**Background**

A university robotics league and two research groups want a running humanoid robot for track events and gait research. It runs without a tether, is started while hanging from a hoist, and carries its own computing. It has two legs, two arms and passive hands. The maker is a small robot builder with a machine shop.

**Goals**

- Stand 1.6 m tall, within 50 mm, and weigh 55 kg with its battery.
- Run for 10 minutes on a charge. One person changes the battery at the trackside with hand tools.
- Take a landing of 1,470 N on one forefoot, 2.7 times the weight.
- Give 380 N m at each knee between 30 and 100 degrees of bend, and turn every leg joint at 550 degrees a second or more.
- Hold 2.5 kg in each hand, briefly at arm's length.
- See the lane ahead and the ground before its feet.

**Constraints**

- 100 robots a year.
- Build cost of at most 45,000 euros a robot. Tooling has to pay for itself within one year's output.
- The shop cannot make a plastic piece larger than about 170 x 170 x 300 mm.
- Dry outdoor tracks, 5 to 35 °C.
- 48 V nominal supply that never passes 60 V, also when the joints brake.
- A person beside the robot and a person at a distance can each cut the drives. The computers stay on.
- When it falls on its back, the battery must not take the blow.
- The hoist's sling goes round the shoulders.

---

## What a stride asks of the joints

The landing sets the leg. I place the forefoot's load 132 mm ahead of the ankle, so the ankle must hold 1,470 N x 0.132 m = 194 N m. If the foot lands under the middle of the body, 150 mm inside the hip, hip roll must hold 1,470 x 0.15 = 220 N m. The knee's 380 N m is given.

Hip pitch has to swing the leg. A straight leg has about 2.6 kg m² (an estimate) and the geared rotor adds 0.6, so 250 N m brings it to 550 degrees a second in 0.12 s.

An arm held straight out carries 2.5 kg at 605 mm, which is 15 N m. Its own 3.5 kg or so adds at most 10.

Six axes in each leg place and level the foot, four in each arm balance the stride, and one in the waist lets the trunk turn against the legs. That makes 21.

## Keeping weight out of the lower leg

| Choice | Option | At the brief's limits | Result |
|---|---|---|---|
| Knee | Drive on the knee axis | 2.1 kg of motor, gear and bearing sits 145 mm lower and adds 0.19 kg m² at the hip; the knee becomes 122 mm round | loses |
| | Toothed belt | 380 N m at 40 mm radius is 9.5 kN, far too much for a belt in a 13 mm slot | loses |
| | Crank, coupler and lever | 12 kN in a steel bar 12 mm thick | chosen |
| Ankle | One drive for each axis | pitch alone needs 194 N m, so a 102 mm drive; 2.3 kg of bought parts with the roll drive | loses |
| | Two equal drives in parallel | 97 N m each; 1.75 kg of bought parts | chosen |
| Trunk frame | Milled from one block | about 34 kg of aluminium to start from | loses |
| | Flat plates, screwed | five plate shapes make the box | chosen |
| Covers and hands | Moulded | 46 different pieces, so 46 moulds for 100 sets a year | loses |
| | Printed in nylon | no tools; large shells bonded from sections | chosen |

## A knee that pulls through a bar

Crank and lever are both 40 mm long, so the knee turns with its drive. The lever arm shrinks toward both ends of the range. The driver therefore holds the coupler to 12 kN, which gives the full 380 N m from 28 to 104 degrees. With the leg straight it gives 12,000 x 0.04 x sin 24° = 195 N m.

The coupler is bowed by 10.5 mm to pass the knee pin. At the bow, 12 x 19 mm carries 53 MPa of pull and 175 MPa of bending, about 230 together. Quenched and tempered 42CrMo4 yields at about 750 MPa; fatigue at the eyes, 4.5 mm thick beside the bores, has yet to be worked out. A second cheek carries the crank pin's outer end, so the coupler pulls between two bearings. Without power, a steel post with a rubber buffer stops the knee at both ends.

The coupler runs in a slot in the shin. Closed in front, the slot's end wall would thin to nothing 35 mm above the knee's axis, an aluminium edge that can cut a hand. The slot therefore opens through the front from 13.5 mm above the axis, and the wall ends blunt, 3.2 to 4.5 mm thick.

## Two drives that share the ankle

The ankle drives lie across the shin, 158 and 242 mm below the knee. Their 72 mm cranks reach a heel lever of 72 mm through pushrods. Cranks turning together pitch the foot; turning against each other they roll it. A landing takes 97 of the 135 N m allowed to each. What is left holds a landing about 19 mm off the foot's centre line, or 11 mm at 63 kg.

## Four module sizes for 21 axes

Every joint is a frameless motor with one hollow cycloidal stage and a crossed roller bearing in a turned case. Peak torque is motor torque x ratio x 0.87.

| Module | Axes | Needed, N m | All day / peak, N m | Limit set, N m | Degrees a second |
|---|---|---|---|---|---|
| Large, 122 mm | knee; hip pitch | 380; 250 | 132 / 380 | hip pitch 250 | 738 |
| Medium, 102 mm | hip roll; hip yaw, waist | 220, or 251 at 63 kg; little | 92 / 258 | yaw, waist 135 | 611 |
| Ankle, 78 mm | two for each ankle | 97 | 49 / 157 | 135 | 720 |
| Small, 64 mm | arms | 25 | 23 / 67 | 47 | 720 |

Hip yaw only turns the leg about its own length, which asks little torque. It is a medium module because its bearing also carries the leg's bending moment. Hip pitch is held to 250 N m because it tilts the roll and yaw bearings.

## A trunk built round the battery

Ten minutes at 45 A and 48 V takes 360 Wh. Two cells in parallel would store enough but give only 30 A, so the pack is 13 in series by 3: 590 Wh and 45 A.

It slides in from behind between two shelves whose edges stand 11 mm behind it, and they are meant to take a fall. The shoulder sockets have a round neck for the sling.

Two contactors in series cut the drive rail. The stop button and the radio stop each have one contact for each contactor, which acts through a delay relay; the computers are fed separately. Braking joints feed the battery, and from 57 V two 4.7 ohm resistors take 57² / 4.7 = 690 W each.

One depth camera looks through the visor and another looks down from the belly.

## Wires through turning joints

Leads run through the hollow shafts, since a loop outside would have to follow up to 330 degrees of turn. A leg's 18 A is spread over six pairs of fine-stranded AWG20, 3 A each. A rubber grip holds the lead at each tube that it passes, so only the straight length twists. The waist's harness is 8.5 mm thick in a bush of 13 mm and is held on the axis above and below. The knee's lead keeps its slack inside the thigh. Each of five chains has its own CAN bus.

## What each family is made of

| Pieces | Material | Process | What it asks of the shape |
|---|---|---|---|
| Module cases | 6061-T6 | turned | bearing, gear and stator seats bored in one chucking |
| Output flanges | 7075-T6 | turned, reamed | pin holes within 0.02 mm |
| Hip, thigh, shin, foot, arm brackets | 7075-T6 | milled | outer faces first on the brackets, insides cleared last |
| Knee crank, coupler | 42CrMo4 | milled | flat plate forms |
| Stepped pins, pushrods | 42CrMo4 | turned; running pins ground | steps, so that no pressed length is forced through a bush |
| Trunk plates, head plate | 6061-T6 | laser-cut, then drilled | flat; trunk plates screwed edge to face |
| Covers, hands | PA12 | powder printed, painted | sections within 170 x 170 x 300 mm |
| Visor | polycarbonate | formed hot | one sheet, trimmed in one plane |
| Sole | natural rubber | laser-cut | flat, 4 mm |

The main bought parts are motors, reducers, bearings, battery, computers, cameras, rod ends and fans.

## Order of assembly and service

Each module is built and closed on the bench, except that the hip roll covers wait for their leads. The trunk frame goes onto the waist module, then come head, pelvis, belly covers, harnesses and the other trunk shells. Legs and arms are built aside and screwed on at their roll joints. The battery goes in last; changing it takes four M3 screws and three plugs. The foot comes off without lifting its sole.

## Check against the brief

- **Height:** met, 1,625 mm.
- **Mass:** missed. The pieces add up to about 63 kg, because hip and ankle drives are sized for running. I see no cheap way to take out 8 kg, so I ask the buyer: may it weigh 63?
- **Ten minutes:** to be tested; 590 Wh lasts 16 minutes at the full 45 A.
- **Battery change:** met, with one hex key.
- **Landing, 1,470 N:** ankle (97 of 135 N m) and hip roll (220 of 258) have the torque, and hip pitch has it while the load passes within 170 mm of its axis (250 / 1,470); strength is to be tested. A straight knee holds 195 N m, barely the forefoot's 194. At 63 kg, 2.7 times the weight is 1,670 N; the forefoot then asks 220 N m, so the gait must land on a bent knee, and hip roll needs 251 N m. A 49:1 reducer would give 239 and fall short by about 5 percent. The medium modules therefore have 53:1, odd so that the two discs stay alike, which gives 5.6 x 53 x 0.87 = 258 N m at 611 degrees a second. That is 3 percent to spare on an estimated mass and efficiency, so the torque is to be tested.
- **Knee, 380 N m:** 11.2 x 39 x 0.87 = 380 from 28 to 104 degrees, with nothing to spare for an assumed efficiency and the linkage's friction. Torque and strength are to be tested; a 41:1 reducer would give 400.
- **Leg speed:** met at 48 V, 611 degrees a second at the slowest module; missed near an empty battery, where the speed falls with the voltage and would pass under 550 at about 43 V (48 x 550 / 611). An empty pack is near 39 V, so the medium motors need a faster winding.
- **2.5 kg a hand:** the arm's drives hold it briefly, 25 of 47 N m. The passive hands cannot grip, so the load has to be hung or strapped on; their strength is to be tested.
- **Sight:** to be tested through the smoked visor. The belly camera aims at the ground about 0.9 m ahead; how far the thighs hide it has to be worked out.
- **Cost:** not costed; parts, tools and the shop's hours for 2,100 modules a year have to be priced before release. Four module sizes, flat trunk plates, covers without moulds and pieces shared by left and right serve it.
- **Tooling payback:** not costed; covers need no moulds, and the visor needs one forming tool.
- **Plastic piece size:** met; the longest trunk sections stay within 276 x 164 x 138 mm, and the widest thigh shell is printed leaning, about 165 mm wide.
- **Weather:** dry use only, as only the modules' output bearings and the ankle drives' caps are sealed; heat at 35 °C and the pack's sag at 5 °C are to be tested.
- **Below 60 V:** 54.6 V when full; braking is to be tested. If a full pack refuses charge, the drivers must brake with less than the resistors' 2 x 60² / 4.7 = 1,530 W.
- **Stops:** wired but not yet shown to work, by the button, and by radio with a separate hand-held sender, which isn't in the model yet. Both cut the drives only after the time to kneel, which is to be tested.
- **Fall on the back:** the pack lies 11 mm inside the shelf edges; strength is to be tested. The stop button stands proud and will probably be pressed.
- **Hoist:** to be tested. The shoulder sockets have the neck for it, but the covers beside them leave the sling only a narrow path, and must be cut back if no rated sling fits.

Some weak spots stay open. There are no joint brakes, so the robot sags without power, and can come down on whoever pressed the stop. So a delay relay for each contactor leaves the legs power to kneel before the contactors open; there are two, so that one that sticks cannot keep the drives live. Their time is still to be tested, because a trapped hand waits too, and the hoist stays on while anyone works within reach. The arm's wires reach about their twist limit at the far ends of shoulder pitch, a range that must shrink if they break early. The upper pushrod's end passes the lower drive's cap by only 2 mm at full pitch and roll, from which play and bending have to be taken off. The flange pins depend on the reducer supplier's tolerance and on retaining compound, so they need a trial at peak torque. Thin edges remain on the chest insert and foot cover and must be thickened.

The delay relays sit on the power board with the contactors; the model that follows shows that board bare. The robot is not released until their time to kneel has been tested.

design.py (build123d, millimetres) builds the pieces and their assembly, and ends with product, the parts list, where each made piece names the folder of its shop programs. Its other words: bodies: what moves as one, the first standing still; joins: how the copies of a body hold; joints: a tree, each at 0 in the pose drawn; loops: pins that close a linkage; couples: gears, screws, belts and cables; order: each copy with the way it comes from, and how far; show: about six seconds of the product at work; yearly: how many are made in a year; spec: the ratings, loads, sizes and flows of such a product; drives: what moves each axis; tools: tool points with their payload; balances: it walks, flies, swims or balances; harnesses: wires and cables with their ends, holds and runs, cut to length; tolerances: datums, sizes and fits that matter, by piece. Part 1 of 5:

FILE: design.py
"""Running humanoid, 1.6 m and 55 kg: 21 driven axes on joint modules of four diameters.

Each link has its own frame, x forward, y to the robot's left and z up, with the origin on its joint.
Limbs are drawn for the left side and mirrored for the right.
"""
import math
from bisect import bisect
from collections import defaultdict
from dataclasses import dataclass, replace
from functools import cache, partial
from itertools import accumulate

from build123d import *


# ---------------------------------------------------------------- skeleton
HIP_Y = 150
WAIST_Z = 110
SHOULDER = (-12, 200, 370)  # from the waist
ELBOW = (14, 0, -245)  # from the shoulder
WRIST = (-18, 0, -262)  # from the elbow
KNEE = (-20, 17, -380)  # from the hip
SHIN = 370
SOLE_Z = -60  # from the ankle
KNEE_DRIVE_Z = -235
KNEE_LEVER, KNEE_LEVER_ANGLE = 40, 24  # crank and shin lever of the parallelogram, leaning forward from upright
ANKLE_DRIVES = {"upper": (0, -158, 1), "lower": (0, -242, -1)}  # place on the shin, and the side that the output faces; the upper pushrod passes behind the lower drive
ANKLE_CRANK, HEEL_LEVER, ROD_Y = 72, 72, 27

HIP_HEIGHT, LEAN = 767.7, 3
POSE = {
    "left": dict(hip_pitch=-4, hip_roll=3, hip_yaw=0, knee=35, ankle=-26, shoulder_pitch=-6, shoulder_roll=6, arm_yaw=-11, elbow=-116),
    "right": dict(hip_pitch=-54, hip_roll=4, hip_yaw=0, knee=62, ankle=-28, shoulder_pitch=18, shoulder_roll=9, arm_yaw=0, elbow=-89),
}
RANGE = dict(waist=(-230, 90), hip_pitch=(-180, 140), hip_roll=(-15, 45), hip_yaw=(-90, 230), knee=(-5, 137), ankle=(-39, 39), ankle_roll=(-15, 15),
             shoulder_pitch=(-170, 160), shoulder_roll=(-22, 140), arm_yaw=(-150, 150), elbow=(-131, 15))
# The hip cover sets the outward roll, and the parallelogram's dead point the knee's overstretch. The controller keeps the limbs off the trunk and off each other.
LANDING = 1470  # N on one forefoot when running, 2.7 times the weight
# N m, set in the drivers. Hip pitch tilts the roll and yaw bearings, which bear 670, and the shoulder tilts the arm's
PEAK = dict(hip_pitch=250, hip_yaw=135, waist=135, ankle=135, arm=47)
# The knee's driver holds the coupler to 12 kN: that is the full 380 N m from 28 to 104 degrees of bend, and 195 with the leg straight.

# ---------------------------------------------------------------- skin
# Rows: height, back, front, inner side, outer side, fullness (2 an ellipse, 6 nearly square).
HEAD = [(492, 68, 96, -14, 14, 2), (500, 44, 108, -30, 30, 2.1), (520, 12, 114, -47, 47, 2.2), (545, -32, 116, -60, 60, 2.3), (568, -62, 116, -67, 67, 2.3),
        (600, -72, 114, -72, 72, 2.3), (632, -72, 106, -72, 72, 2.3), (662, -63, 90, -63, 63, 2.2), (686, -44, 66, -46, 46, 2.1), (700, -20, 38, -25, 25, 2), (705, 2, 16, -6, 6, 2)]
NECK = [(432, -74, 52, -66, 66, 2.2), (456, -68, 44, -58, 58, 2.2), (480, -52, 38, -43, 43, 2.1), (510, -42, 34, -35, 35, 2), (545, -36, 40, -36, 36, 2), (566, -38, 46, -40, 40, 2)]
TORSO = [(2, -60, 60, -60, 60, 2), (20, -76, 86, -80, 80, 2.4), (45, -100, 116, -106, 106, 3), (75, -120, 122, -116, 116, 3.5), (150, -122, 125, -120, 120, 3.5),
         (260, -122, 130, -131, 131, 3.1), (330, -116, 115, -137, 137, 2.7), (385, -102, 85, -138, 138, 2.5), (425, -86, 54, -128, 128, 2.3), (447, -76, 43, -100, 100, 2.2), (460, -67, 30, -58, 58, 2.2)]
THIGH = [(-411, -26, -11, -19, 53, 4), (-405, -39, 3, -23, 57, 5), (-394, -49, 15, -25, 59, 6), (-378, -52, 24, -26, 59, 6), (-345, -46, 40, -30, 59, 7), (-295, -41, 59, -38, 58.5, 7),
         (-240, -45, 73, -47, 58, 7), (-175, -70, 80, -55, 56, 5.5), (-88, -75, 81, -55, 53, 4.5), (0, -76, 78, -54, 52, 4.5), (30, -69, 71, -53, 51, 4.5),
         (54, -52, 53, -50, 49, 4.5), (69, -27, 28, -46, 45, 4), (74, -7, 8, -38, 37, 3)]
HIP_GUARD = [(-87, -74, 80, -54, 54, 4.5), (-58, -73, 78, -48, 48, 4.5), (-20, -72, 76, -47, 47, 4.5), (12, -71, 75, -47, 47, 4.5)]
PELVIS_NOSE = [(-42, -76, 86, -28, 28, 5), (-36, -84, 94, -36, 36, 6), (0, -90, 100, -42, 42, 7), (50, -94, 104, -46, 46, 7), (80, -95, 103, -46, 46, 7), (93, -92, 91, -45, 45, 6), (102, -86, 62, -42, 42, 5)]
PELVIS_LID = [(83, -98, 63, -94, 94, 7), (92, -99, 64, -95, 95, 7), (101, -97, 62, -94, 94, 7), (106, -90, 60, -87, 87, 6)]
FOOT = [(-47, -72, 160, -41, 41, 3.2), (-41, -71, 153, -40, 40, 3), (-32, -66, 122, -35, 35, 2.7), (-26, -40, 102, -29, 29, 2.4), (-21, 5, 86, -23, 23, 2.2), (-11, 34, 58, -13, 13, 2.2)]
SHOULDER_SHELL = [(-98, -39, 39, -39, 39, 2), (-72, -47, 47, -41, 41, 2.3), (-45, -51, 53, -41, 41, 2.7), (-15, -50, 55, -37, 37, 3.6), (8, -49, 54, -33, 33, 4.5), (24, -47, 52, -24, 24, 4.5), (34, -44, 47, -7, 7, 4)]
UPPER_ARM = [(-238, -31, 37, -35, 35, 2.8), (-205, -36, 37, -37, 37, 2.6), (-160, -37, 37, -37, 37, 2.2), (-100, -37, 37, -37, 37, 2)]
ELBOW_SHELL = [(-80, -48, 12, -30, 30, 2), (-65, -50, 18, -38, 38, 2.5), (-44, -51, 25, -44, 44, 3), (-24, -48, 29, -46, 46, 3.6), (0, -34, 31, -46, 46, 4.8), (16, -25, 25, -46, 46, 6), (26, -13, 13, -45, 45, 6), (30, -4, 4, -42, 42, 4)]
PALM = [(-108, -37, 39, -11, 6, 3), (-97, -41, 43, -15, 12, 3), (-72, -39, 44, -19, 16, 2.8), (-44, -32, 37, -21, 19, 2.5), (-20, -24, 26, -20, 20, 2.1), (-2, -20, 20, -20, 20, 2)]
FINGERS = [(31, 7, (34, 23, 18)), (11, 4, (39, 26, 19)), (-9, 1, (37, 24, 18)), (-29, -2, (28, 19, 16))]  # place across the palm, spread, bones
FINGER_CURL, FINGER_R, KNUCKLE_Z = (8, 26, 46), (9.6, 9.5, 8.7, 7.5), -98
THUMB = ((22, -13, -40), 14, (38, 27, 21), (26, 16, 10), (14, 11.5, 10, 8.5))
OVAL = dict(top=-6, bottom=-133, y=66, d=108)  # the flat on the outside of the thigh
BLISTER = dict(r=66, inner=-94, outer=25, seam=61.5)  # round cover of the knee drive
THIGH_SEAM_Z = -88
THIGH_SLOT = (50, -140, 27, 3.5)  # on the inside, under the hip: place, length and height
VISOR_EDGE = [(-62, 700), (-36, 680), (1, 640), (35, 590), (57, 551), (74, 519), (92, 485)]
VISOR_RIM = ((-21, 695), (111, 502))  # the plane in which the formed visor is trimmed; its frame shows between this and the edge
ARMHOLE = [(-12, 428), (28, 411), (46, 362), (45, 305), (30, 255), (0, 230), (-38, 256), (-62, 310), (-66, 365), (-50, 411)]
CHEST_INSERT = [(70, 470), (67, 410), (61, 362), (50, 318), (30, 289), (0, 278)]  # half, seen from the front
BELLY_EDGE = [(140, 96), (100, 104), (45, 124), (-45, 124), (-92, 102), (-140, 98)]
FOREARM_D = (57, 38)


# ---------------------------------------------------------------- sculpted bodies
UP = (Align.CENTER, Align.CENTER, Align.MIN)
X, Y, Z = Vector(1, 0, 0), Vector(0, 1, 0), Vector(0, 0, 1)


def section(z, x0, x1, y0, y1, n):
    """A closed superellipse at height z."""
    power = lambda v: math.copysign(abs(v) ** (2 / n), v)
    turns = [math.pi + 0.1 + k * math.pi / 360 for k in range(721)]
    fine = [((x0 + x1 + (x1 - x0) * power(math.cos(t))) / 2, (y0 + y1 + (y1 - y0) * power(math.sin(t))) / 2, z) for t in turns]
    run = [0, *accumulate(math.dist(a, b) for a, b in zip(fine, fine[1:]))]
    spots = [(bisect(run, s := run[-1] * k / 28) - 1, s) for k in range(28)]
    points = [Vector(fine[i]) + (Vector(fine[i + 1]) - Vector(fine[i])) * ((s - run[i]) / (run[i + 1] - run[i])) for i, s in spots]
    return Wire([Edge.make_spline(points, periodic=True, parameters=list(range(29)))])


def even(rows, count):
    """Rows at even steps, on curves that pass through the given ones and never overshoot them."""
    steps = [math.hypot(b[0] - a[0], max(abs(v - u) for u, v in zip(a[1:5], b[1:5]))) for a, b in zip(rows, rows[1:])]
    rates = [[(v - u) / h for u, v in zip(a, b)] for a, b, h in zip(rows, rows[1:], steps)]
    slopes = [rates[0], *([2 * p * q / (p + q) if p * q > 0 else 0 for p, q in zip(a, b)] for a, b in zip(rates, rates[1:])), rates[-1]]
    out = []
    for i in range(count):
        s, k = i * sum(steps) / (count - 1), 0
        while k < len(steps) - 1 and s > steps[k]:
            s, k = s - steps[k], k + 1
        t, h = s / steps[k], steps[k]
        out.append([(1 + 2 * t) * (1 - t) ** 2 * a + t * (1 - t) ** 2 * h * p + t * t * (3 - 2 * t) * b + t * t * (t - 1) * h * q
                    for a, b, p, q in zip(rows[k], rows[k + 1], slopes[k], slopes[k + 1])])
    return out


def inset(rows, wall, shut):
    """The rows of the room behind a wall. It stops short of an end that is shut, and runs out past one that is open."""
    fine, out = even(rows, 400), []
    low, high = rows[0][0] + 1.3 * wall * shut[0], rows[-1][0] - 1.3 * wall * shut[1]
    for r in fine:
        if low - 1e-6 <= r[0] <= high + 1e-6:
            near = [(q, math.sqrt(wall ** 2 - (q[0] - r[0]) ** 2)) for q in fine if abs(q[0] - r[0]) < wall]
            out.append([r[0], *(max(q[i] + w for q, w in near) if i % 2 else min(q[i] - w for q, w in near) for i in range(1, 5)), r[5]])
    out[0][0] -= 0.2 * (not shut[0])
    out[-1][0] += 0.2 * (not shut[1])
    return out


def body(rows, wall=0, shut=(True, True), at=Plane.XY):
    """A smooth solid through the rows; with a wall, the room inside it."""
    return Solid.make_loft([at * section(*r) for r in even(inset(rows, wall, shut) if wall else rows, 2 * len(rows) + 6)])


def side_view(y):
    """The sketch plane at y with x to the right and z up; a positive extrusion goes toward -y."""
    return Plane.XZ.offset(-y)


def turned(profile, at=Location()):
    """A ring revolved from (diameter, z) corners; a third number chamfers that corner."""
    with BuildPart() as ring:
        with BuildSketch(Plane.XZ):
            Polygon(*[(d / 2, z) for d, z in chamfered(profile)], align=None)
        revolve(axis=Axis.Z)
    return ring.part.moved(at)


def chamfered(profile):
    out = []
    for k, (d, z, *size) in enumerate(profile):
        for other in (profile[k - 1], profile[(k + 1) % len(profile)]) if size else ():
            share = size[0] / math.hypot((other[0] - d) / 2, other[1] - z)
            out.append((d + (other[0] - d) * share, z + (other[1] - z) * share))
        out += [] if size else [(d, z)]
    return out


def axis_at(origin, way, x_dir=None):
    """A place whose z points along way."""
    return Plane(origin, x_dir or (Y if abs(Vector(way).X) > 0.9 else X), way).location


@cache
def thigh_body(wall=0):
    """Thigh and hip cover as one form, with the oval flat outside and the round cover inside."""
    middle, length = (OVAL["top"] + OVAL["bottom"]) / 2, OVAL["top"] - OVAL["bottom"]
    r, inner, outer = BLISTER["r"] - wall, BLISTER["inner"] + wall, BLISTER["outer"] - wall
    with BuildPart() as thigh:
        add(body(THIGH, wall))
        for y, grow, tail in ((41, 16, 44), (57, 8, 12), (OVAL["y"], 0, 0)):
            with BuildSketch(side_view(y - wall)):
                with Locations((2, middle - tail / 2)):
                    add(belt((0, (length + tail) / 2, (OVAL["d"] - wall) / 2 + grow), (tail / 4, -(length + tail) / 2, (OVAL["d"] - wall) / 2 + grow / 5)))
        loft()
        for y, grow, lift in ((-4 - wall, -1.8, 1), (-30, 1.6, 13), (-48, 1, 9), (inner + 12, -0.5, 2.5), (inner, -3, 0)):
            with BuildSketch(side_view(y)):
                with Locations((KNEE[0] + grow + lift * 0.6, KNEE_DRIVE_Z + lift / 3)):
                    Ellipse(r + 1.5 + grow + lift * 0.6, r + 1.6 + grow + lift * 1.3)
        loft()
        add(turned([(0, -30), (2 * r, -30), (2 * r, outer, 4), (0, outer)], axis_at((KNEE[0], 0, KNEE_DRIVE_Z), Y)))
    return thigh.part


def belt(*wheels):
    """The outline of a belt laid anticlockwise round circles (x, y, r); a negative r is an inside corner."""
    spans = []
    for (x0, y0, r0), (x1, y1, r1) in zip(wheels, wheels[1:] + wheels[:1]):
        lean = (r1 - r0) / math.hypot(x1 - x0, y1 - y0)
        heading = math.atan2(y1 - y0, x1 - x0) - math.asin(lean if abs(lean) < 1 - 1e-9 else round(lean))
        s, c = math.sin(heading), math.cos(heading)
        spans.append(((x0 + r0 * s, y0 - r0 * c), (x1 + r1 * s, y1 - r1 * c), (c, s)))
    with BuildSketch() as outline:
        with BuildLine():
            for (start, end, way), (following, _, _) in zip(spans, spans[1:] + spans[:1]):
                if math.dist(start, end) > 1e-6:
                    Line(start, end)
                if math.dist(end, following) > 1e-6:
                    TangentArc(end, following, tangent=way)
        make_face()
    return outline.sketch


def digit(root, spread, bones, curls, radii):
    """Adds a finger: tapered bones between round knuckles."""
    for k, (bone, curl) in enumerate(zip(bones, curls)):
        way = (-Z).rotate(Axis.X, -curl).rotate(Axis.Y, -spread)
        with Locations(Plane(root, z_dir=way)):
            Cone(radii[k] - 0.5, radii[k + 1] - 0.5, bone, align=UP)
            if k == 0:
                Sphere(radii[0])
            with Locations((0, 0, bone)):
                Sphere(radii[k + 1])
        root = Vector(root) + way * bone


def meet(a, ra, b, rb):
    """The point at ra from a and rb from b, to the left of the way from a to b."""
    gap = math.dist(a, b)
    heading = math.atan2(b[1] - a[1], b[0] - a[0]) + math.acos((ra ** 2 + gap ** 2 - rb ** 2) / (2 * ra * gap))
    return a[0] + ra * math.cos(heading), a[1] + ra * math.sin(heading)


def curve(points, grow=0):
    """A smooth closed outline through anticlockwise points, moved outward by grow."""
    ways = [(Vector(b) - Vector(a)).normalized() for a, b in zip(points[-1:] + points, points[1:] + points[:1])]
    return Face(Wire([Edge.make_spline([Vector(p) + Vector(w.Y, -w.X) * grow for p, w in zip(points, ways)], periodic=True)]))


# ---------------------------------------------------------------- features that many pieces share; each works on the part being built
PITCH = {2.5: 0.45, 3: 0.5, 4: 0.7, 5: 0.8, 6: 1, 8: 1.25}  # ISO 261 coarse
TAP_DRILL = {2.5: 2.05, 3: 2.5, 4: 3.3, 5: 4.2, 6: 5, 8: 6.8}
CLEARANCE = {2.5: 2.7, 2.9: 3.2, 3: 3.2, 4: 4.3, 5: 5.3, 6: 6.4, 8: 8.4}  # ISO 273 fine
HEAD_D = {2.5: 4.5, 2.9: 5.6, 3: 5.5, 4: 7, 5: 8.5, 6: 10, 8: 13}  # ISO 4762
KEY = {2.5: 2, 2.9: 2, 3: 2.5, 4: 3, 5: 4, 6: 5, 8: 6}
LEAD_IN = 0.4


@dataclass(frozen=True)
class Screws:
    """A set of like screws. Each place is the face under the head, z toward the head; grip is what the shank passes before its thread bites."""
    d: float
    length: float
    grip: float
    places: tuple

    @property
    def name(self):
        return f"Screw M{self.d:g}x{self.length:g}" if self.d in PITCH else f"Tapping screw {self.d:g}x{self.length:g}"


def screws(d, length, grip, way, points):
    """Screws driven from the side way, which enter their threads at the points."""
    return Screws(d, length, grip, tuple(axis_at(Vector(p) + way * grip, way) for p in points))


def circle(at, diameter, count, z):
    """Places on a bolt circle that straddles the x axis."""
    return tuple(at * Rot(0, 0, (k + 0.5) * 360 / count) * Pos(diameter / 2, 0, z) for k in range(count))


def front_view(x):
    """The sketch plane at x with y to the right and z up; a positive extrusion goes forward."""
    return Plane.YZ.offset(x)


def across(at):
    """The place at (x, z) whose z points along y."""
    return axis_at((at[0], 0, at[1]), Y)


def top_view(z):
    return Plane.XY.offset(z)


def slab(plane, outline, thickness, mode=Mode.ADD):
    extrude(plane * outline, thickness, dir=plane.z_dir, mode=mode)


def block(x, y, z, mode=Mode.ADD):
    with Locations((sum(x) / 2, sum(y) / 2, sum(z) / 2)):
        Box(abs(x[1] - x[0]), abs(y[1] - y[0]), abs(z[1] - z[0]), mode=mode)


def rod(d, z0, z1, *places, mode=Mode.ADD):
    with Locations(*[at * Pos(0, 0, (z0 + z1) / 2) for at in places or [Location()]]):
        Cylinder(d / 2, abs(z1 - z0), mode=mode)


def bore(d, z0, z1, *places):
    rod(d, z0, z1, *places, mode=Mode.SUBTRACT)


def recess(profile, *places):
    cutter = turned(profile)
    add([cutter.moved(at) for at in places], mode=Mode.SUBTRACT)


def clear(s, sink=0, play=0):
    """Clearance holes for the screws, counterbored by sink above the face under the head."""
    d, head = CLEARANCE[s.d] + play, HEAD_D[s.d] + 0.5 + 2 * play
    recess([(0, -s.grip - 0.5), (d, -s.grip - 0.5), (d, 0), *([(head, 0), (head, sink)] if sink else []), (0, sink)], *s.places)


def tap(s, through=0):
    """Tapped holes for the screws: through a wall of that thickness, or blind with room for the tap."""
    full = s.length + 2 * PITCH[s.d]
    blind = [(0, -full - 2 * PITCH[s.d]), (TAP_DRILL[s.d], -full - 2 * PITCH[s.d]), (TAP_DRILL[s.d], -full), (s.d, -full)]
    recess([*([(0, -s.grip - through), (s.d, -s.grip - through)] if through else blind), (s.d, -s.grip), (0, -s.grip)], *s.places)


def portion(cover, z=(-500, 500), y=(-150, 150), x=(-150, 150)):
    """One section of a cover that is too large for the sintering chamber."""
    with BuildPart() as piece:
        add(cover)
        block(x, y, z, Mode.INTERSECT)
    return piece.part


def seam(rows, z, width=0.8, depth=0.6):
    """A fine groove round a sculpted cover."""
    add(Solid.make_box(400, 400, width, Plane((-200, -200, z))).cut(body(rows, depth)), mode=Mode.SUBTRACT)


def leaning(part, turn):
    """A wide cover, turned as it fits the sintering chamber."""
    with BuildPart() as piece:
        add(part.transform_shape(Matrix(turn.wrapped.Transformation())))
    return piece.part


def hollow(room, *sets, reach=60, d=10):
    """Takes the room out of a cover, leaving a boss from the wall to the frame round each screw."""
    bosses = [Solid.make_cylinder(d / 2, s.grip + reach, Plane(at * Pos(0, 0, -s.grip))) for s in sets for at in s.places]
    add(room.cut(*bosses) if bosses else room, mode=Mode.SUBTRACT)
    for s in sets:
        clear(s, reach, play=0.3)


# ---------------------------------------------------------------- joint modules
@dataclass(frozen=True, eq=False)
class Module:
    """One size of joint module. Its output face is z = 0 and looks along +z; its side socket looks along +x."""
    name: str
    d: float
    flange: tuple  # diameter, thickness, pilot, dowel
    output: tuple  # screw, count, circle
    mount: tuple  # screw, length, count, circle
    lip: float  # shoulder in front of the output bearing
    bearing: tuple  # crossed rollers: bore, outside, width, rollers' circle, shoulder for the inner ring
    gear: tuple  # ring's outside, circle of its rollers, width, eccentric, ratio
    gear_screws: tuple  # screw, length, grip, count, circle, turn
    gear_pins: tuple  # the spring pins that key the ring to the case, on the screws' circle: diameter, count, turn
    pins: tuple  # the carrier's drive pins: diameter, circle, count, height of the spigot that they stand on
    motor: tuple  # stator's outside and inside, rotor's bore, stack, end winding, lead
    lead_angles: tuple
    ball: tuple  # rotor bearings: number, bore, outside, width, inner ring's outside
    tube: tuple  # wire tube, eccentric's sleeve, carrier bolt's thread, its hexagon, room for its socket
    encoder: tuple  # rotor's disc, radius of its read head, outside and height of the output's magnet
    bundle: float  # the lead through the wire tube
    cover_screw: float
    sockets: tuple  # mouth of the side sockets, their places across, place of the inner socket, pins
    torque: tuple  # motor, N m: all day, peak
    rpm: int
    grams: dict
    grip: tuple = None  # the rubber sleeve that holds that lead: bore, outside, length
    gap_pad: tuple = None  # length, width, and how far its middle lies inside the motor's leads
    clamp_ring: float = 0  # thickness, where the ring gear's bore is too wide to bear on the output bearing

    ratio = property(lambda m: m.gear[4])
    face = property(lambda m: -m.flange[1] - 0.5)  # where the case bolts to its link
    spigot = property(lambda m: m.flange[0] + 3)
    bearing_top = property(lambda m: m.face - m.lip)
    gear_top = property(lambda m: m.bearing_top - m.bearing[2])
    gear_face = property(lambda m: m.gear_top - m.clamp_ring)
    gear_back = property(lambda m: m.gear_top - m.gear[2])
    stack_top = property(lambda m: m.gear_back - 1 - m.motor[4])
    stack_back = property(lambda m: m.stack_top - m.motor[3])
    web = property(lambda m: m.stack_back - m.motor[4] - 1)
    rear_bearing = property(lambda m: m.web + 1 + WAVE_WASHER[0])
    board = property(lambda m: m.web - 5)
    rim = property(lambda m: m.board - BOARD)
    end = property(lambda m: m.rim - COVER_H)
    board_hole = property(lambda m: m.encoder[2] + 2.8)
    tube_end = property(lambda m: m.rim - 0.3 - m.encoder[3] / 2)
    grip_top = property(lambda m: m.tube_end - 2 + GRIP_SINK)
    lead_r = property(lambda m: (m.motor[0] + m.motor[1]) / 4 - 1)

    def leads(m):
        return [Rot(0, 0, angle) * Pos(m.lead_r, 0, 0) for angle in m.lead_angles]

    def mouths(m):
        """The board's Micro-Fit 3.0 sockets, each looking along its x: J1 and J3 to the side, J2 under the cover."""
        side, across, inner, _ = m.sockets
        z = m.rim - SOCKET_AXIS
        return {**{ref: Pos(side, y, z) for ref, y in zip(("J1", "J3"), across)}, **({"J2": Pos(*inner, z) * Rot(0, 0, -90)} if inner else {})}

    def socket_pins(m, ref):
        return BRANCH_PINS if ref == "J3" else m.sockets[3]

    def mounting(m, at=Location()):
        d, length, count, diameter = m.mount
        return Screws(d, length, -1.2 - d - m.face, circle(at, diameter, count, -1.2 - d))

    def driving(m, at, length, grip):
        return Screws(m.output[0], length, grip, circle(at, m.output[2], m.output[1], grip))

    def ring_screws(m):
        d, length, grip, count, diameter, turn = m.gear_screws
        return Screws(d, length, grip, circle(FLIP * Rot(0, 0, turn), diameter, count, grip - m.gear_top))

    def ring_pins(m):
        _, count, turn = m.gear_pins
        return circle(Rot(0, 0, turn), m.gear_screws[4], count, m.gear_top)

    def cover_screws(m):
        return Screws(m.cover_screw, 12, m.web - 1 - m.rim + 2, circle(FLIP, (m.d + m.motor[0]) / 2, 4, 2 - m.rim))


FLIP = Rot(180, 0, 0)
BOARD, COVER_H, COVER_WALL, COVER_HOLE = 1.6, 12, 1.3, 22
EFFICIENCY = 0.87  # of one cycloidal stage, whose ring has one roller more than its two discs have lobes
SOCKET_DEPTH, SOCKET_PEG, SOCKET_AXIS = 8.92, 4.6, 3.7  # Micro-Fit 3.0: mouth to the first pins and to the peg, and its height
SOCKET_PEGS = {4: (0,), 8: (-2.35, 2.35), 14: (-6.84, 6.84)}
LEG_PINS, BRANCH_PINS = 14, 8  # a leg's feed has six contacts a pole; the plug for the ankle and the fan beside it is of another size
BOLT_SEAT, CASE_SPIGOT, PILOT_DEPTH, RING_PIN_L, GUIDE_L = -4, 3, 3, 4, 12
BEARING_NIP = 0.08  # the output bearing's split ring stands proud of its seat, so that the ring gear presses it shut
BEARING_GRIP, BOND_GAP = 0.01, 0.03  # of a pressed bearing ring, which a shoulder backs, and of a sliding seat or one for retaining compound
PIN_PLAY, PIN_POSITION = 0.04, 0.02  # of the carrier's drive pins in the flange, and the zone that the flange's holes are held to
DOG_SLOT = (5, 2.5)  # width and depth, across the rotor shaft's end
WAVE_WASHER = (1, 0.25)  # fitted height and sheet; it preloads the rotor's bearings, and takes up the module's tolerances and its growth when warm
GRIP_SINK = 1.3  # of the rubber sleeve, behind the lead guide's mouth
TAP_RELIEF = 7  # notches in the large flange's shoulder, where the tap runs out
DISC_ROOM, DISC_T = 2.4, 1.5  # between the board and the encoder disc: the read head is 1.9 high, and the sockets' solder pins 1.6
KEY_HOLE = (2.5, 2.5, -43)  # in a small case, for the dog of a set screw: diameter, depth, height
SMALL = Module("Small", 64, flange=(44, 6, 25, 3), output=(4, 6, 36), mount=(3, 8, 6, 55), lip=1.5, bearing=(25, 41, 8, 32.5, 31),
               gear=(51, 40, 12, 20, 55), gear_screws=(2.5, 12, 8, 8, 46, 0), gear_pins=(2.5, 4, 45), pins=(3.5, 18.6, 8, 3), clamp_ring=1.21,
               motor=(54, 39, 32, 14, 3, 1.2), lead_angles=(58, 78, 98), ball=("6802", 15, 24, 5, 17.9), tube=(8, 11, 12, 14, 22), encoder=(34.5, 13.5, 12, 2.5), bundle=2.5, grip=(2, 4.5, 4),
               cover_screw=2.5, sockets=(21, (0,), (-14.5, 3), 4), torque=(0.49, 1.4), rpm=6600, grams=dict(outer=28, inner=22, ring=85, carrier=55, eccentric=16, stator=125, rotor=38))
ANKLE = Module("Ankle", 78, flange=(54, 8, 30, 5), output=(5, 8, 44), mount=(4, 10, 10, 68), lip=1.5, bearing=(30, 55, 10, 41.5, 37),
               gear=(66, 55, 20, 26, 45), gear_screws=(2.5, 16, 11, 10, 60.5, 18), gear_pins=(3, 5, 9), pins=(5, 21, 8, 3), clamp_ring=1.21,
               motor=(69, 52, 44, 18, 3, 1.4), lead_angles=(66, 90, 114), ball=SMALL.ball, tube=SMALL.tube, encoder=SMALL.encoder, bundle=0, gap_pad=(36, 7, 7.5),
               cover_screw=2.5, sockets=(25, (0,), None, 4), torque=(1.25, 4.0), rpm=5400, grams=dict(outer=76, inner=44, ring=195, carrier=175, eccentric=45, stator=255, rotor=85))
MEDIUM = Module("Medium", 102, flange=(72, 10, 45, 4), output=(5, 8, 64), mount=(4, 12, 12, 88), lip=2, bearing=(50, 80, 13, 64, 58),
                gear=(90, 76, 14, 34, 53), gear_screws=(2.5, 16, 11, 12, 85, 15), gear_pins=(3, 6, 7.5), pins=(6, 38, 6, 6), gap_pad=(40, 12, 10),
                motor=(92, 69, 58, 16, 4, 1.6), lead_angles=(58, 78, 98), ball=("6805", 25, 37, 7, 28.8), tube=(16, 19, 24, 27, 38), encoder=(44.5, 18.4, 21, 3), bundle=5.8, grip=(5, 9, 5),
                cover_screw=3, sockets=(30, (0,), (-27, 3), LEG_PINS), torque=(2.0, 5.6), rpm=5400, grams=dict(outer=160, inner=110, ring=265, carrier=270, eccentric=55, stator=385, rotor=140))
LARGE = Module("Large", 122, flange=(82, 9, 50, 5), output=(6, 10, 70), mount=(5, 12, 8, 108), lip=2.5, bearing=(60, 90, 13, 74, 68),
               gear=(106, 86, 14, 40, 39), gear_screws=(4, 16, 9.5, 8, 98, 22.5), gear_pins=(4, 8, 11.25), pins=(8, 42, 6, 6), gap_pad=MEDIUM.gap_pad,
               motor=(110, 84, 70, 20, 4, 2.6), lead_angles=(60, 98, 136), ball=MEDIUM.ball, tube=MEDIUM.tube, encoder=MEDIUM.encoder, bundle=MEDIUM.bundle, grip=MEDIUM.grip,
               cover_screw=3, sockets=(39, (-13, 9), (-30, -4), LEG_PINS), torque=(3.9, 11.2), rpm=4800, grams=dict(outer=175, inner=125, ring=390, carrier=360, eccentric=80, stator=700, rotor=255))
DRUM_HOLES = {ANKLE: (8.5, 30.5, 8), MEDIUM: (10, 43, 10), LARGE: (15, 49, 8)}  # which lighten the rotor shaft: diameter, circle, count
COOLING_GROOVE, COOLING_GROOVES = (4, 3), [-26 - 5.5 * k for k in range(7)]  # width and depth, and where they start on the large case
MODULES = (SMALL, ANKLE, MEDIUM, LARGE)
TRUNK = 8.5  # the harness through the waist


def seat(m, at):
    """The bore and counterbored holes by which a link carries a module's case."""
    d = m.spigot
    recess([(0, m.face), (d + 2 * LEAD_IN, m.face), (d, m.face + LEAD_IN), (d, 0), (0, 0)], at)
    clear(m.mounting(at), m.mount[0] + 1)


def hub(m, at, bolts, thickness, way=None, dowel_play=0.1):
    """The pilot bore, dowel hole and screw holes by which a link sits on a module's output. In a thick link only the cable's way goes through."""
    bore(m.flange[2], 0, PILOT_DEPTH if way else thickness, at)
    if way:
        bore(way, 0, thickness, at)
    bore(m.flange[3] + dowel_play, 0, thickness, at * Pos(-m.output[2] / 2, 0, 0))
    clear(bolts, thickness - bolts.grip)


def case_profile(m):
    spigot, mouth, back = m.spigot - 0.04, m.flange[0] + 1, m.web - 1
    return [(m.bearing[3] + 4, m.face), (mouth, m.face), (mouth, m.face + CASE_SPIGOT), (spigot, m.face + CASE_SPIGOT, 0.3), (spigot, m.face), (m.d, m.face, 0.5), (m.d, back, 0.3),
            (m.motor[0] + 0.05, back, 0.3), (m.motor[0] + 0.05, m.stack_top), (m.gear[0] + BOND_GAP, m.stack_top, 0.3), (m.gear[0] + BOND_GAP, m.gear_top + BEARING_NIP),
            (m.bearing[1] - BEARING_GRIP, m.gear_top + BEARING_NIP, 0.3), (m.bearing[1] - BEARING_GRIP, m.bearing_top), (m.bearing[3] + 4, m.bearing_top)]


def make_case(m):
    with BuildPart() as case:
        add(turned(case_profile(m)))
        tap(m.mounting())
        tap(m.ring_screws())
        tap(m.cover_screws())
        bore(m.gear_pins[0], 0, RING_PIN_L + 1, *m.ring_pins())
        if m is SMALL:
            bore(KEY_HOLE[0], -KEY_HOLE[1], 0, axis_at((m.d / 2, 0, KEY_HOLE[2]), X))
        if m is LARGE:
            recess(ring(m.d - 2 * COOLING_GROOVE[1], m.d + 1, 0, COOLING_GROOVE[0]), *[Pos(0, 0, z) for z in COOLING_GROOVES])
    return case.part


def flange_profile(m):
    d, thickness, pilot, _ = m.flange
    back, shoulder, hole = m.gear_top + m.pins[3] + 0.2, m.bearing[4], m.tube[2] + 0.2
    return [(hole, BOLT_SEAT), (m.tube[4], BOLT_SEAT), (m.tube[4], 2, 0.3), (pilot - 0.03, 2, LEAD_IN), (pilot - 0.03, 0), (d, 0, 0.3), (d, -thickness, 0.3), (shoulder, -thickness),
            (shoulder, m.bearing_top), (m.bearing[0] + BEARING_GRIP, m.bearing_top), (m.bearing[0] + BEARING_GRIP, back, LEAD_IN), (hole, back)]


def drive_pins(m):
    return circle(Location(), m.pins[1], m.pins[2], m.gear_top + m.pins[3])


def output_holes(m):
    """The dowel's, and then the screws'."""
    return [Pos(-m.output[2] / 2, 0, 0), *m.driving(Location(), 0, 0).places]


def flange_tolerances(m):
    """The drive pins' holes are placed from the shoulder and the spigot that the output bearing sits on, and from the dowel's hole."""
    shoulder = [(m.bearing[0] + m.bearing[4]) / 4, 0, m.bearing_top]
    spigot = [(m.bearing[0] + BEARING_GRIP) / 2, 0, m.bearing_top - 2]
    dowel = [-m.output[2] / 2, m.flange[3] / 2, -2]
    holes = [[round(v, 3) for v in (at * Pos(0, 0, m.pins[0] / 2)).position] for at in drive_pins(m)]
    return {"general": "ISO 2768-mK", "datums": [shoulder, spigot, dowel], "features": [{"at": at, "size": "H7", "position": PIN_POSITION} for at in holes]}


def make_flange(m):
    with BuildPart() as flange:
        add(turned(flange_profile(m)))
        tap(m.driving(Location(), 0, 0), through=m.flange[1])
        bore(m.flange[3], -m.flange[1], 0, output_holes(m)[0])
        if m is LARGE:
            bore(TAP_RELIEF, m.bearing_top, -m.flange[1], *output_holes(m))
        bore(m.pins[0], 0, m.pins[0] + 3.5, *drive_pins(m))
    return flange.part


def bolt_profile(m):
    tube, _, thread, flats, _ = m.tube
    return [(tube + 0.1, BOLT_SEAT + 3, 0.8), (flats + 3, BOLT_SEAT + 3, 0.5), (flats + 3, BOLT_SEAT), (thread, BOLT_SEAT), (thread, m.gear_top - 1, 0.7), (tube + 0.1, m.gear_top - 1)]


def make_carrier_bolt(m):
    """Hollow bolt that draws flange and carrier onto the output bearing's inner ring."""
    with BuildPart() as bolt:
        add(turned(bolt_profile(m)))
        with BuildSketch(top_view(BOLT_SEAT)):
            Circle(m.tube[3])
            RegularPolygon(m.tube[3] / 2, 6, major_radius=False, mode=Mode.SUBTRACT)
        extrude(amount=3, mode=Mode.SUBTRACT)
    return bolt.part


def shaft_profile(m):
    journal, (width, shoulder) = m.ball[1] + BEARING_GRIP, m.ball[3:]
    drum, front, back, end = m.motor[2] - 0.04, m.stack_top - 3, m.rear_bearing + width + 1, m.board + DISC_ROOM
    return [(m.tube[1], m.gear_back, 0.3), (journal, m.gear_back, 0.3), (journal, m.gear_back - width), (shoulder - 0.6, m.gear_back - width), (shoulder - 0.6, front), (drum, front, 0.3), (drum, back, 0.3),
            (shoulder - 0.6, back), (shoulder - 0.6, back - 1), (journal, back - 1), (journal, end + DISC_T, 0.3), (m.ball[1] - 1.5, end + DISC_T), (m.ball[1] - 1.5, end, 0.3), (m.tube[1], end, 0.3)]


def make_turned(profile):
    with BuildPart() as piece:
        add(turned(profile))
    return piece.part


def make_rotor_shaft(m):
    with BuildPart() as shaft:
        add(turned(shaft_profile(m)))
        block((-m.ball[1], m.ball[1]), (-DOG_SLOT[0] / 2, DOG_SLOT[0] / 2), (m.gear_back - DOG_SLOT[1], m.gear_back), Mode.SUBTRACT)
        if m in DRUM_HOLES:
            d, diameter, count = DRUM_HOLES[m]
            bore(d, m.web, m.stack_top, *circle(Location(), diameter, count, 0))
    return shaft.part


def shield_profile(m):
    """Dished in the middle, round the encoder disc."""
    _, _, outside, width, _ = m.ball
    floor, top, dish = m.web + 1, m.rear_bearing + width, m.encoder[0] + 1.5
    return [(outside - 3.5, floor), (outside + BOND_GAP, floor), (outside + BOND_GAP, top, 0.3), (outside + 4, top, 0.3), (outside + 4, floor), (dish + 2, floor), (dish + 2, m.web), (m.motor[0] + 0.02, m.web, 0.3),
            (m.motor[0] + 0.02, m.web - 1), (m.d - 0.4, m.web - 1), (m.d - 0.4, m.board, 0.3), (m.motor[0] - 2, m.board), (m.motor[0] - 2, m.web - 2), (dish, m.web - 2), (dish, floor - 1.5), (outside - 3.5, floor - 1.5)]


def make_end_shield(m):
    with BuildPart() as shield:
        add(turned(shield_profile(m)))
        clear(m.cover_screws())
        bore(4.5, m.web - 2, m.web, *m.leads())
    return shield.part


def cover_profile(m):
    outside, hole = m.motor[0] - 0.4, COVER_HOLE * (m is MEDIUM)  # the leg harnesses pass straight through the waist module
    return [(outside - 2.4, m.rim), (m.d - 0.4, m.rim), (m.d - 0.4, m.rim - 2), (outside, m.rim - 2), (outside, m.end, 0.8), (hole, m.end), (hole, m.end + COVER_WALL), (outside - 2.4, m.end + COVER_WALL)]


def plug_window(m):
    """Start and sides of the notch that leaves the side sockets open."""
    edges = [y + side * (0.75 * m.socket_pins(ref) + 3) for ref, y in zip(("J1", "J3"), m.sockets[1]) for side in (-1, 1)]
    return m.sockets[0] - 2, min(-9, *edges), max(9, *edges)


def make_rear_cover(m):
    start, low, high = plug_window(m)
    with BuildPart() as cover:
        add(turned(cover_profile(m)))
        slab(top_view(m.end), rectangle((start, m.d), (low, high), 4), COVER_H, Mode.SUBTRACT)
        clear(m.cover_screws())
    return cover.part


def driver_outline(m):
    with BuildSketch() as outline:
        Circle(m.d / 2 - 0.3)
        Circle(m.board_hole / 2, mode=Mode.SUBTRACT)
        with PolarLocations((m.d + m.motor[0]) / 4 + 3, 4, 45):
            SlotCenterToCenter(6, m.cover_screw + 0.4, mode=Mode.SUBTRACT)
    return outline.sketch


def make_driver_board(m):
    """Lies with its socket side toward the rear cover, clamped at its bare rim."""
    with BuildPart() as board:
        slab(Plane.XY, driver_outline(m), BOARD)
        bore(m.motor[5] + 0.2, -BOARD, 0, *[FLIP * at for at in m.leads()])
        bore(3, -10, 10, *[FLIP * Pos(0, 0, -m.board) * at * Pos(-SOCKET_PEG, y, 0) for ref, at in m.mouths().items() for y in SOCKET_PEGS[m.socket_pins(ref)]])
    return board.part


def ring(inside, outside, z0, z1, chamfer=None):
    edge = (chamfer,) if chamfer else ()
    return [(inside, z0), (outside, z0, *edge), (outside, z1, *edge), (inside, z1)]


def make_wire_tube(m):
    """Shields the wires from the rotor, and carries the output's angle back to the board."""
    return make_turned(ring(m.tube[0] - 1, m.tube[0], m.tube_end, BOLT_SEAT + 0.5))


def make_lead_guide(m):
    """Stands in the board and lines the turning tube. A pull from the joint draws the rubber grip onto the shoulder in its mouth."""
    throat, liner, skirt, roof = m.grip[1] / 2, m.tube[0] / 2 - 0.8, m.board_hole / 2 - 0.1, m.tube_end - 0.4
    top, foot, shoulder, way = m.grip_top - GRIP_SINK, m.rim + GUIDE_L, m.grip_top + m.grip[2], m.bundle / 2 + 0.5
    with BuildPart() as guide:
        with BuildSketch(Plane.XZ) as half:
            Polygon((throat, top), (skirt, top), (skirt, m.board), (skirt - 0.9, m.board), (skirt - 0.9, roof), (liner, roof), (liner, foot), (liner - 0.9, foot), (way, shoulder), (throat, shoulder), align=None)
            fillet(half.vertices().sort_by_distance((throat, top))[0], GRIP_SINK)
        revolve(axis=Axis.Z)
    return guide.part


def make_lead_grip(m):
    """Slit along one side, laid round the lead and pushed into the guide, which squeezes it on the wires: the bend to the socket stands still, and only the straight length twists."""
    _, outside, length = m.grip
    return make_turned([(m.bundle, 0, 0.5), (outside, 0), (outside, length, 0.3), (m.bundle, length)])


def make_trunk_grip():
    """Slit, and squeezed on the waist's harness by the lower end of the wire tube."""
    inside = MEDIUM.tube[0] - 1
    return make_turned([(TRUNK, 3, 1.5), (inside + 3, 3, 0.5), (inside + 3, 0), (inside, 0), (inside, -7, 0.6), (TRUNK, -7, 0.6)])


def make_tube_bush():
    """Keeps the waist's harness off the upper end of its wire tube."""
    inside = MEDIUM.tube[0] - 1
    return make_turned([(inside - 2, 1, 0.6), (inside + 1, 1), (inside + 1, 0), (inside, 0), (inside, -6, 0.3), (inside - 2, -6, 0.4)])


def make_encoder_disc(m):
    """Two tracks of fine poles, whose field has died away at the output's sensor. The read head takes differences, and so is blind to the output's magnet."""
    return make_turned(ring(m.ball[1] - 1.45, m.encoder[0], m.board + DISC_ROOM, m.board + DISC_ROOM + DISC_T))


def make_output_magnet(m):
    """Gives the sensor beside it 23 to 70 mT."""
    return make_turned(ring(m.tube[0] + 0.05, m.encoder[2], m.tube_end, m.tube_end + m.encoder[3]))


def make_wave_washer(m):
    (high, sheet), r = WAVE_WASHER, m.ball[2] / 2 - 0.2
    rise = high + 0.2 - sheet  # it reaches into the bearing that it presses on
    with BuildPart() as washer:
        with BuildSketch(Plane.XZ):
            with BuildLine():
                low, top = (Spline(*[(r * k / 8, lift + rise * (1 + math.cos(k * math.pi / 4)) / 2) for k in range(-10, 11)]) for lift in (0, sheet))
                for end in (0, 1):
                    Line(low @ end, top @ end)
            make_face()
        extrude(amount=r + 1, both=True)
        add(turned(ring(2 * r - 3, 2 * r, -1, 3)), mode=Mode.INTERSECT)
    return washer.part


def gap_pad_place(m):
    return Rot(0, 0, m.lead_angles[1] - 90) * Pos(0, m.lead_r - m.gap_pad[2], m.board)


def make_gap_pad(m):
    """As squeezed between a driver's power stage and the end shield, which takes its heat."""
    with BuildPart() as pad:
        Box(*m.gap_pad[:2], m.web - 2 - m.board, align=UP)
    return pad.part


def make_roller_bearing_outer(m):
    _, outside, width, pitch, _ = m.bearing
    middle, h = m.gear_top + width / 2, width / 4
    return make_turned([(pitch + 0.5, m.gear_top), (outside, m.gear_top, 0.5), (outside, m.bearing_top, 0.5), (pitch + 0.5, m.bearing_top), (pitch + 0.5, middle + h - 0.2), (pitch + 0.1 + 2 * h, middle), (pitch + 0.5, middle - h + 0.2)])


def make_roller_bearing_inner(m):
    inside, _, width, pitch, _ = m.bearing
    middle, h = m.gear_top + width / 2, width / 4
    return make_turned([(inside, m.gear_top, 0.5), (pitch - 0.5, m.gear_top), (pitch - 0.5, middle - h - 0.25), (pitch + 2 * h, middle), (pitch - 0.5, middle + h + 0.25), (pitch - 0.5, m.bearing_top), (inside, m.bearing_top, 0.5)])


def make_clamp_ring(m):
    """Lies under the ring gear, and carries the pull of its screws onto the face of the output bearing's split outer ring."""
    with BuildPart() as clamp:
        add(turned(ring(m.bearing[3] + 2.5, m.gear[0] - 0.2, m.gear_face, m.gear_top)))
        clear(m.ring_screws(), play=0.1)
        bore(m.gear_pins[0] + 0.3, -m.clamp_ring, 0, *m.ring_pins())
    return clamp.part

def make_ring_gear(m):
    """Clamps the output bearing's outer ring, and carries the rotor's front bearing. Its spring pins pass the torque to the case."""
    outside, teeth, *_ = m.gear
    _, _, ball, width, _ = m.ball
    with BuildPart() as gear:
        add(turned([(teeth, m.gear_face), (outside, m.gear_face, 0.5), (outside, m.gear_back), (ball + 4, m.gear_back), (ball + 4, m.gear_back - width), (ball + BOND_GAP, m.gear_back - width, 0.3),
                    (ball + BOND_GAP, m.gear_back), (ball - 2.5, m.gear_back), (ball - 2.5, m.gear_back + 2), (teeth, m.gear_back + 2)]))
        clear(m.ring_screws(), m.gear[2] - m.gear_screws[2])
        rod(m.gear_pins[0] + 0.04, -m.clamp_ring, RING_PIN_L, *m.ring_pins())
    return gear.part


def make_carrier(m):
    _, rollers, _, eccentric, _ = m.gear
    top, under = m.gear_top + m.pins[3], m.gear_top - 1.5
    with BuildPart() as carrier:
        add(turned([(m.tube[2], top), (m.bearing[0] - 0.03, top, 0.4), (m.bearing[0] - 0.03, m.gear_top), (m.bearing[3] - 2, m.gear_top), (m.bearing[3] - 2, under), (rollers - 0.6, under),
                    (rollers - 0.6, m.gear_back + 2.5), (eccentric + 0.3, m.gear_back + 2.5), (eccentric + 0.3, under), (m.tube[2], under)]))
        add([turned(ring(0, m.pins[0] - PIN_PLAY, -1, m.pins[0] + 1.5, LEAD_IN), at) for at in drive_pins(m)])
    return carrier.part


def make_eccentric(m):
    """Its sleeve slides into the rotor shaft, and two pointed dogs find the slot that drives it."""
    inside, sleeve, collar, half = m.tube[0] + 0.8, m.tube[1] - BOND_GAP, m.ball[1] - 0.4, DOG_SLOT[0] / 2 - 0.03
    with BuildPart() as eccentric:
        with BuildSketch(Plane.YZ):
            with Locations((0, m.gear_back)):
                Polygon((half, 0), (-half, 0), (-half, -1.5), (0.8 - half, 0.2 - DOG_SLOT[1]), (half - 0.8, 0.2 - DOG_SLOT[1]), (half, -1.5), align=None)
        extrude(amount=collar, both=True)
        rod(collar - 0.2, m.gear_back - DOG_SLOT[1], m.gear_back, mode=Mode.INTERSECT)
        add(turned([(0, m.gear_top - 2), (m.gear[3], m.gear_top - 2), (m.gear[3], m.gear_back + 2.2), (collar, m.gear_back + 2.2), (collar, m.gear_back), (sleeve, m.gear_back),
                    (sleeve, m.gear_back - 12, 0.5), (0, m.gear_back - 12)]))
        bore(inside, m.gear_back - 12, m.gear_top)
    return eccentric.part


def make_stator(m):
    outside, inside, _, _, winding, lead = m.motor
    with BuildPart() as stator:
        add(turned([(inside, m.stack_top), (inside + 1, m.stack_top), (inside + 1, m.stack_top + winding, 1), (outside - 5, m.stack_top + winding, 1), (outside - 5, m.stack_top), (outside, m.stack_top, 0.4),
                    (outside, m.stack_back), (outside - 5, m.stack_back), (outside - 5, m.web + 1, 1), (inside + 1, m.web + 1, 1), (inside + 1, m.stack_back), (inside, m.stack_back)]))
        rod(lead, m.rim - 0.8, m.web + 2, *m.leads())
    return stator.part


def make_rotor(m):
    _, gap, inside, *_ = m.motor
    return make_turned([(inside - 2, m.stack_top + 1), (gap - 1, m.stack_top + 1), (gap - 1, m.stack_back - 1), (inside, m.stack_back - 1), (inside, m.stack_top - 3), (inside - 2, m.stack_top - 3)])


def make_ball_bearing_inner(m):
    _, inside, _, width, split = m.ball
    return make_turned([(inside, 0, 0.3), (split, 0), (split, width / 2 - 0.6), (split - 1.2, width / 2), (split, width / 2 + 0.6), (split, width), (inside, width, 0.3)])


def make_ball_bearing_outer(m):
    _, _, outside, width, split = m.ball
    return make_turned([*ring(split + 0.2, outside, 0, width, 0.3), (split + 0.2, width / 2 + 0.65), (split - 1.1, width / 2), (split + 0.2, width / 2 - 0.65)])


def make_screw(d, length):
    """ISO 4762 socket cap screw, or a pan-head screw for plastics."""
    high = d if d in PITCH else 2.2
    with BuildPart() as screw:
        rod(d, -length, 0)
        rod(HEAD_D[d], 0, high)
        with BuildSketch(top_view(high)):
            RegularPolygon(KEY[d] / 2, 6, major_radius=False)
        extrude(amount=-d / 2, mode=Mode.SUBTRACT)
    return screw.part


def make_dowel(d, length):
    return make_turned(ring(0, d, 0, length, 0.3))


# ---------------------------------------------------------------- arm
WALL, BIG_WALL, GAP = 2, 2.4, 0.2  # small covers, large covers, and half a seam
SHOULDER_PITCH_OUT = axis_at((0, -60, 0), Y)
SHOULDER_ROLL_X = 35
SHOULDER_ROLL_CASE = axis_at((SHOULDER_ROLL_X, 0, 0), X, -Y)
SHOULDER_ROLL_OUT = axis_at((SHOULDER_ROLL_X, 0, 0), X, -Z)
ARM_YAW_Z = -103
ARM_YAW = axis_at((0, 0, ARM_YAW_Z), -Z)
ELBOW_Y = 32
ELBOW_CASE = axis_at((ELBOW[0], ELBOW_Y, ELBOW[2]), Y, Z.rotate(Axis.Y, -25))
ELBOW_OUT = axis_at((0, ELBOW_Y, 0), Y, -Z)
HUB_R = 23  # of every link on a small output
COLLAR, YOKE_NECK = (-68, -48), 38
STRAP_Y, STRAP_HALF = (23, 31), 13
FOREARM_TOP = -44
ELBOW_CABLE_WAY, ELBOW_CABLE_AT = 9, (-2, -27, -206)  # the upper arm's shells close round the lead, just above its plug
YOKE_RIB, YOKE_RIB_RUN_OUT, YOKE_CHANNEL = 13, (-36, -58), 14  # the shoulder yoke's thickness at its two ribs, where they taper into the collar, and the lead's room between them
SHOULDER_CABLE_WAY, BULL_NOSE = (6.2, -41), 2.3  # diameter and height; the cutter's corner, which fillets the neck's root

SHOULDER_PITCH_BOLTS = SMALL.driving(SHOULDER_PITCH_OUT, 12, 6.5)
SHOULDER_ROLL_BOLTS = SMALL.driving(SHOULDER_ROLL_OUT, 12, 7)
ARM_YAW_BOLTS = SMALL.driving(ARM_YAW, 12, 7)
ELBOW_BOLTS = SMALL.driving(ELBOW_OUT, 8, 3)
COLLAR_SCREW = screws(4, 16, 8, Y, [(-38.5, -2.5, -62)])
COLLAR_KEY_L = 10
COLLAR_KEY = Screws(4, COLLAR_KEY_L, 0, (axis_at((SHOULDER_ROLL_X + 7, 0, ARM_YAW_Z - KEY_HOLE[2]), X),))  # its dog sets the yaw module's depth and turn
SHOULDER_FRONT_SCREWS = screws(3, 8, 2, X, [(SHOULDER_ROLL_X + 7, y, -63) for y in (-8, 8)])
SHOULDER_REAR_SCREWS = screws(3, 8, 2, -X, [(-44, y, -53) for y in (-6.5, 6.5)])
UPPER_ARM_SCREWS = {way: screws(3, 8, 2.5, X * way, [(STRAP_HALF * way, 26.5, z) for z in (-124, -166)]) for way in (1, -1)}
FOREARM_BOLTS = Screws(4, 16, 7, circle(Pos(WRIST[0], 0, 0), 50, 4, FOREARM_TOP + 7))
ELBOW_SHELL_SCREWS = {way: screws(3, 8, 2.5, out, [Vector(WRIST[0], 0, z) + out * FOREARM_D[0] / 2 for z in (-52, -70)])
                      for way, out in ((1, Y.rotate(Axis.Z, 30)), (-1, -Y.rotate(Axis.Z, -30)))}
CUFF_SCREWS = Screws(3, 6, 2, tuple(Pos(WRIST) * Rot(0, 0, 45 + 90 * k) * axis_at((FOREARM_D[1] / 2 + 2, 0, 6), X) for k in range(4)))


def make_shoulder_bracket():
    """From the pitch output to the roll module's case."""
    back, front, y = SHOULDER_ROLL_X + SMALL.face, SHOULDER_ROLL_X - 1, SHOULDER_PITCH_OUT.position.Y
    with BuildPart() as bracket:
        rod(2 * HUB_R, 0, 6.5, SHOULDER_PITCH_OUT)
        block((0, front), (y, y + 6.5), (-HUB_R, HUB_R))
        slab(front_view(back), belt((0, 0, SMALL.d / 2), (y + 8, HUB_R - 1, 1), (y + 8, 1 - HUB_R, 1)), front - back)
        block((back, front), (y, y + 8), (-HUB_R, HUB_R))
        hub(SMALL, SHOULDER_PITCH_OUT, SHOULDER_PITCH_BOLTS, 6.5)
        seat(SMALL, SHOULDER_ROLL_CASE)
    return bracket.part


def make_shoulder_yoke():
    """From the roll output to a slit collar round the yaw module. Two ribs carry the pitch moment down the neck."""
    back, web, ribs = SHOULDER_ROLL_X, SHOULDER_ROLL_X + 7, SHOULDER_ROLL_X + YOKE_RIB
    start, end = YOKE_RIB_RUN_OUT
    with BuildPart() as yoke:
        with BuildSketch(front_view(back - BULL_NOSE)):
            Circle(HUB_R)
            Polygon((-HUB_R, 0), (-HUB_R, -20), (-YOKE_NECK / 2, COLLAR[1] + 4), (-YOKE_NECK / 2, end), (YOKE_NECK / 2, end), (YOKE_NECK / 2, COLLAR[1] + 4), (HUB_R, -20), (HUB_R, 0), align=None)
        extrude(amount=YOKE_RIB + BULL_NOSE)
        with BuildSketch(side_view(HUB_R)) as side:
            Polygon((0, end), (web, end), (ribs, start), (ribs, HUB_R), (back, HUB_R), (back, COLLAR[1]), (0, COLLAR[1]), align=None)
            fillet(side.vertices().sort_by_distance((back, COLLAR[1]))[0], BULL_NOSE)
        extrude(amount=2 * HUB_R, mode=Mode.INTERSECT)
        block((web, ribs), (-YOKE_CHANNEL / 2, YOKE_CHANNEL / 2), (end, 0), Mode.SUBTRACT)
        with BuildSketch(top_view(COLLAR[0])) as collar:
            Circle(36)
            with Locations((-22, 0)):
                Rectangle(44, 21)
            with Locations(((SHOULDER_ROLL_X + 7) / 2, 0)):
                Rectangle(SHOULDER_ROLL_X + 7, YOKE_NECK)
            fillet([v for v in collar.vertices() if abs(v.X) < 36], 7)
        extrude(amount=COLLAR[1] - COLLAR[0])
        recess([(0, COLLAR[0]), (SMALL.d + 2 * LEAD_IN, COLLAR[0]), (SMALL.d, COLLAR[0] + LEAD_IN), (SMALL.d, COLLAR[1]), (0, COLLAR[1])], Location())
        block((-50, -30), (-2.5, 2.5), COLLAR, Mode.SUBTRACT)
        hub(SMALL, SHOULDER_ROLL_OUT, SHOULDER_ROLL_BOLTS, YOKE_RIB)
        bore(SHOULDER_CABLE_WAY[0], 0, 7, Pos(0, 0, SHOULDER_CABLE_WAY[1]) * SHOULDER_ROLL_OUT)
        clear(replace(COLLAR_SCREW, grip=4), 14)
        tap(COLLAR_SCREW, through=10)
        tap(COLLAR_KEY, through=11)
        tap(SHOULDER_FRONT_SCREWS)
        tap(SHOULDER_REAR_SCREWS)
    return yoke.part


def make_collar_key():
    with BuildPart() as screw:
        add(turned([(0, 0), (4, 0, 0.4), (4, 2 - COLLAR_KEY_L, 0.4), (KEY_HOLE[0] - 0.1, 2 - COLLAR_KEY_L), (KEY_HOLE[0] - 0.1, -COLLAR_KEY_L, 0.3), (0, -COLLAR_KEY_L)]))
        with BuildSketch():
            RegularPolygon(1, 6, major_radius=False)
        extrude(amount=-2.5, mode=Mode.SUBTRACT)
    return screw.part
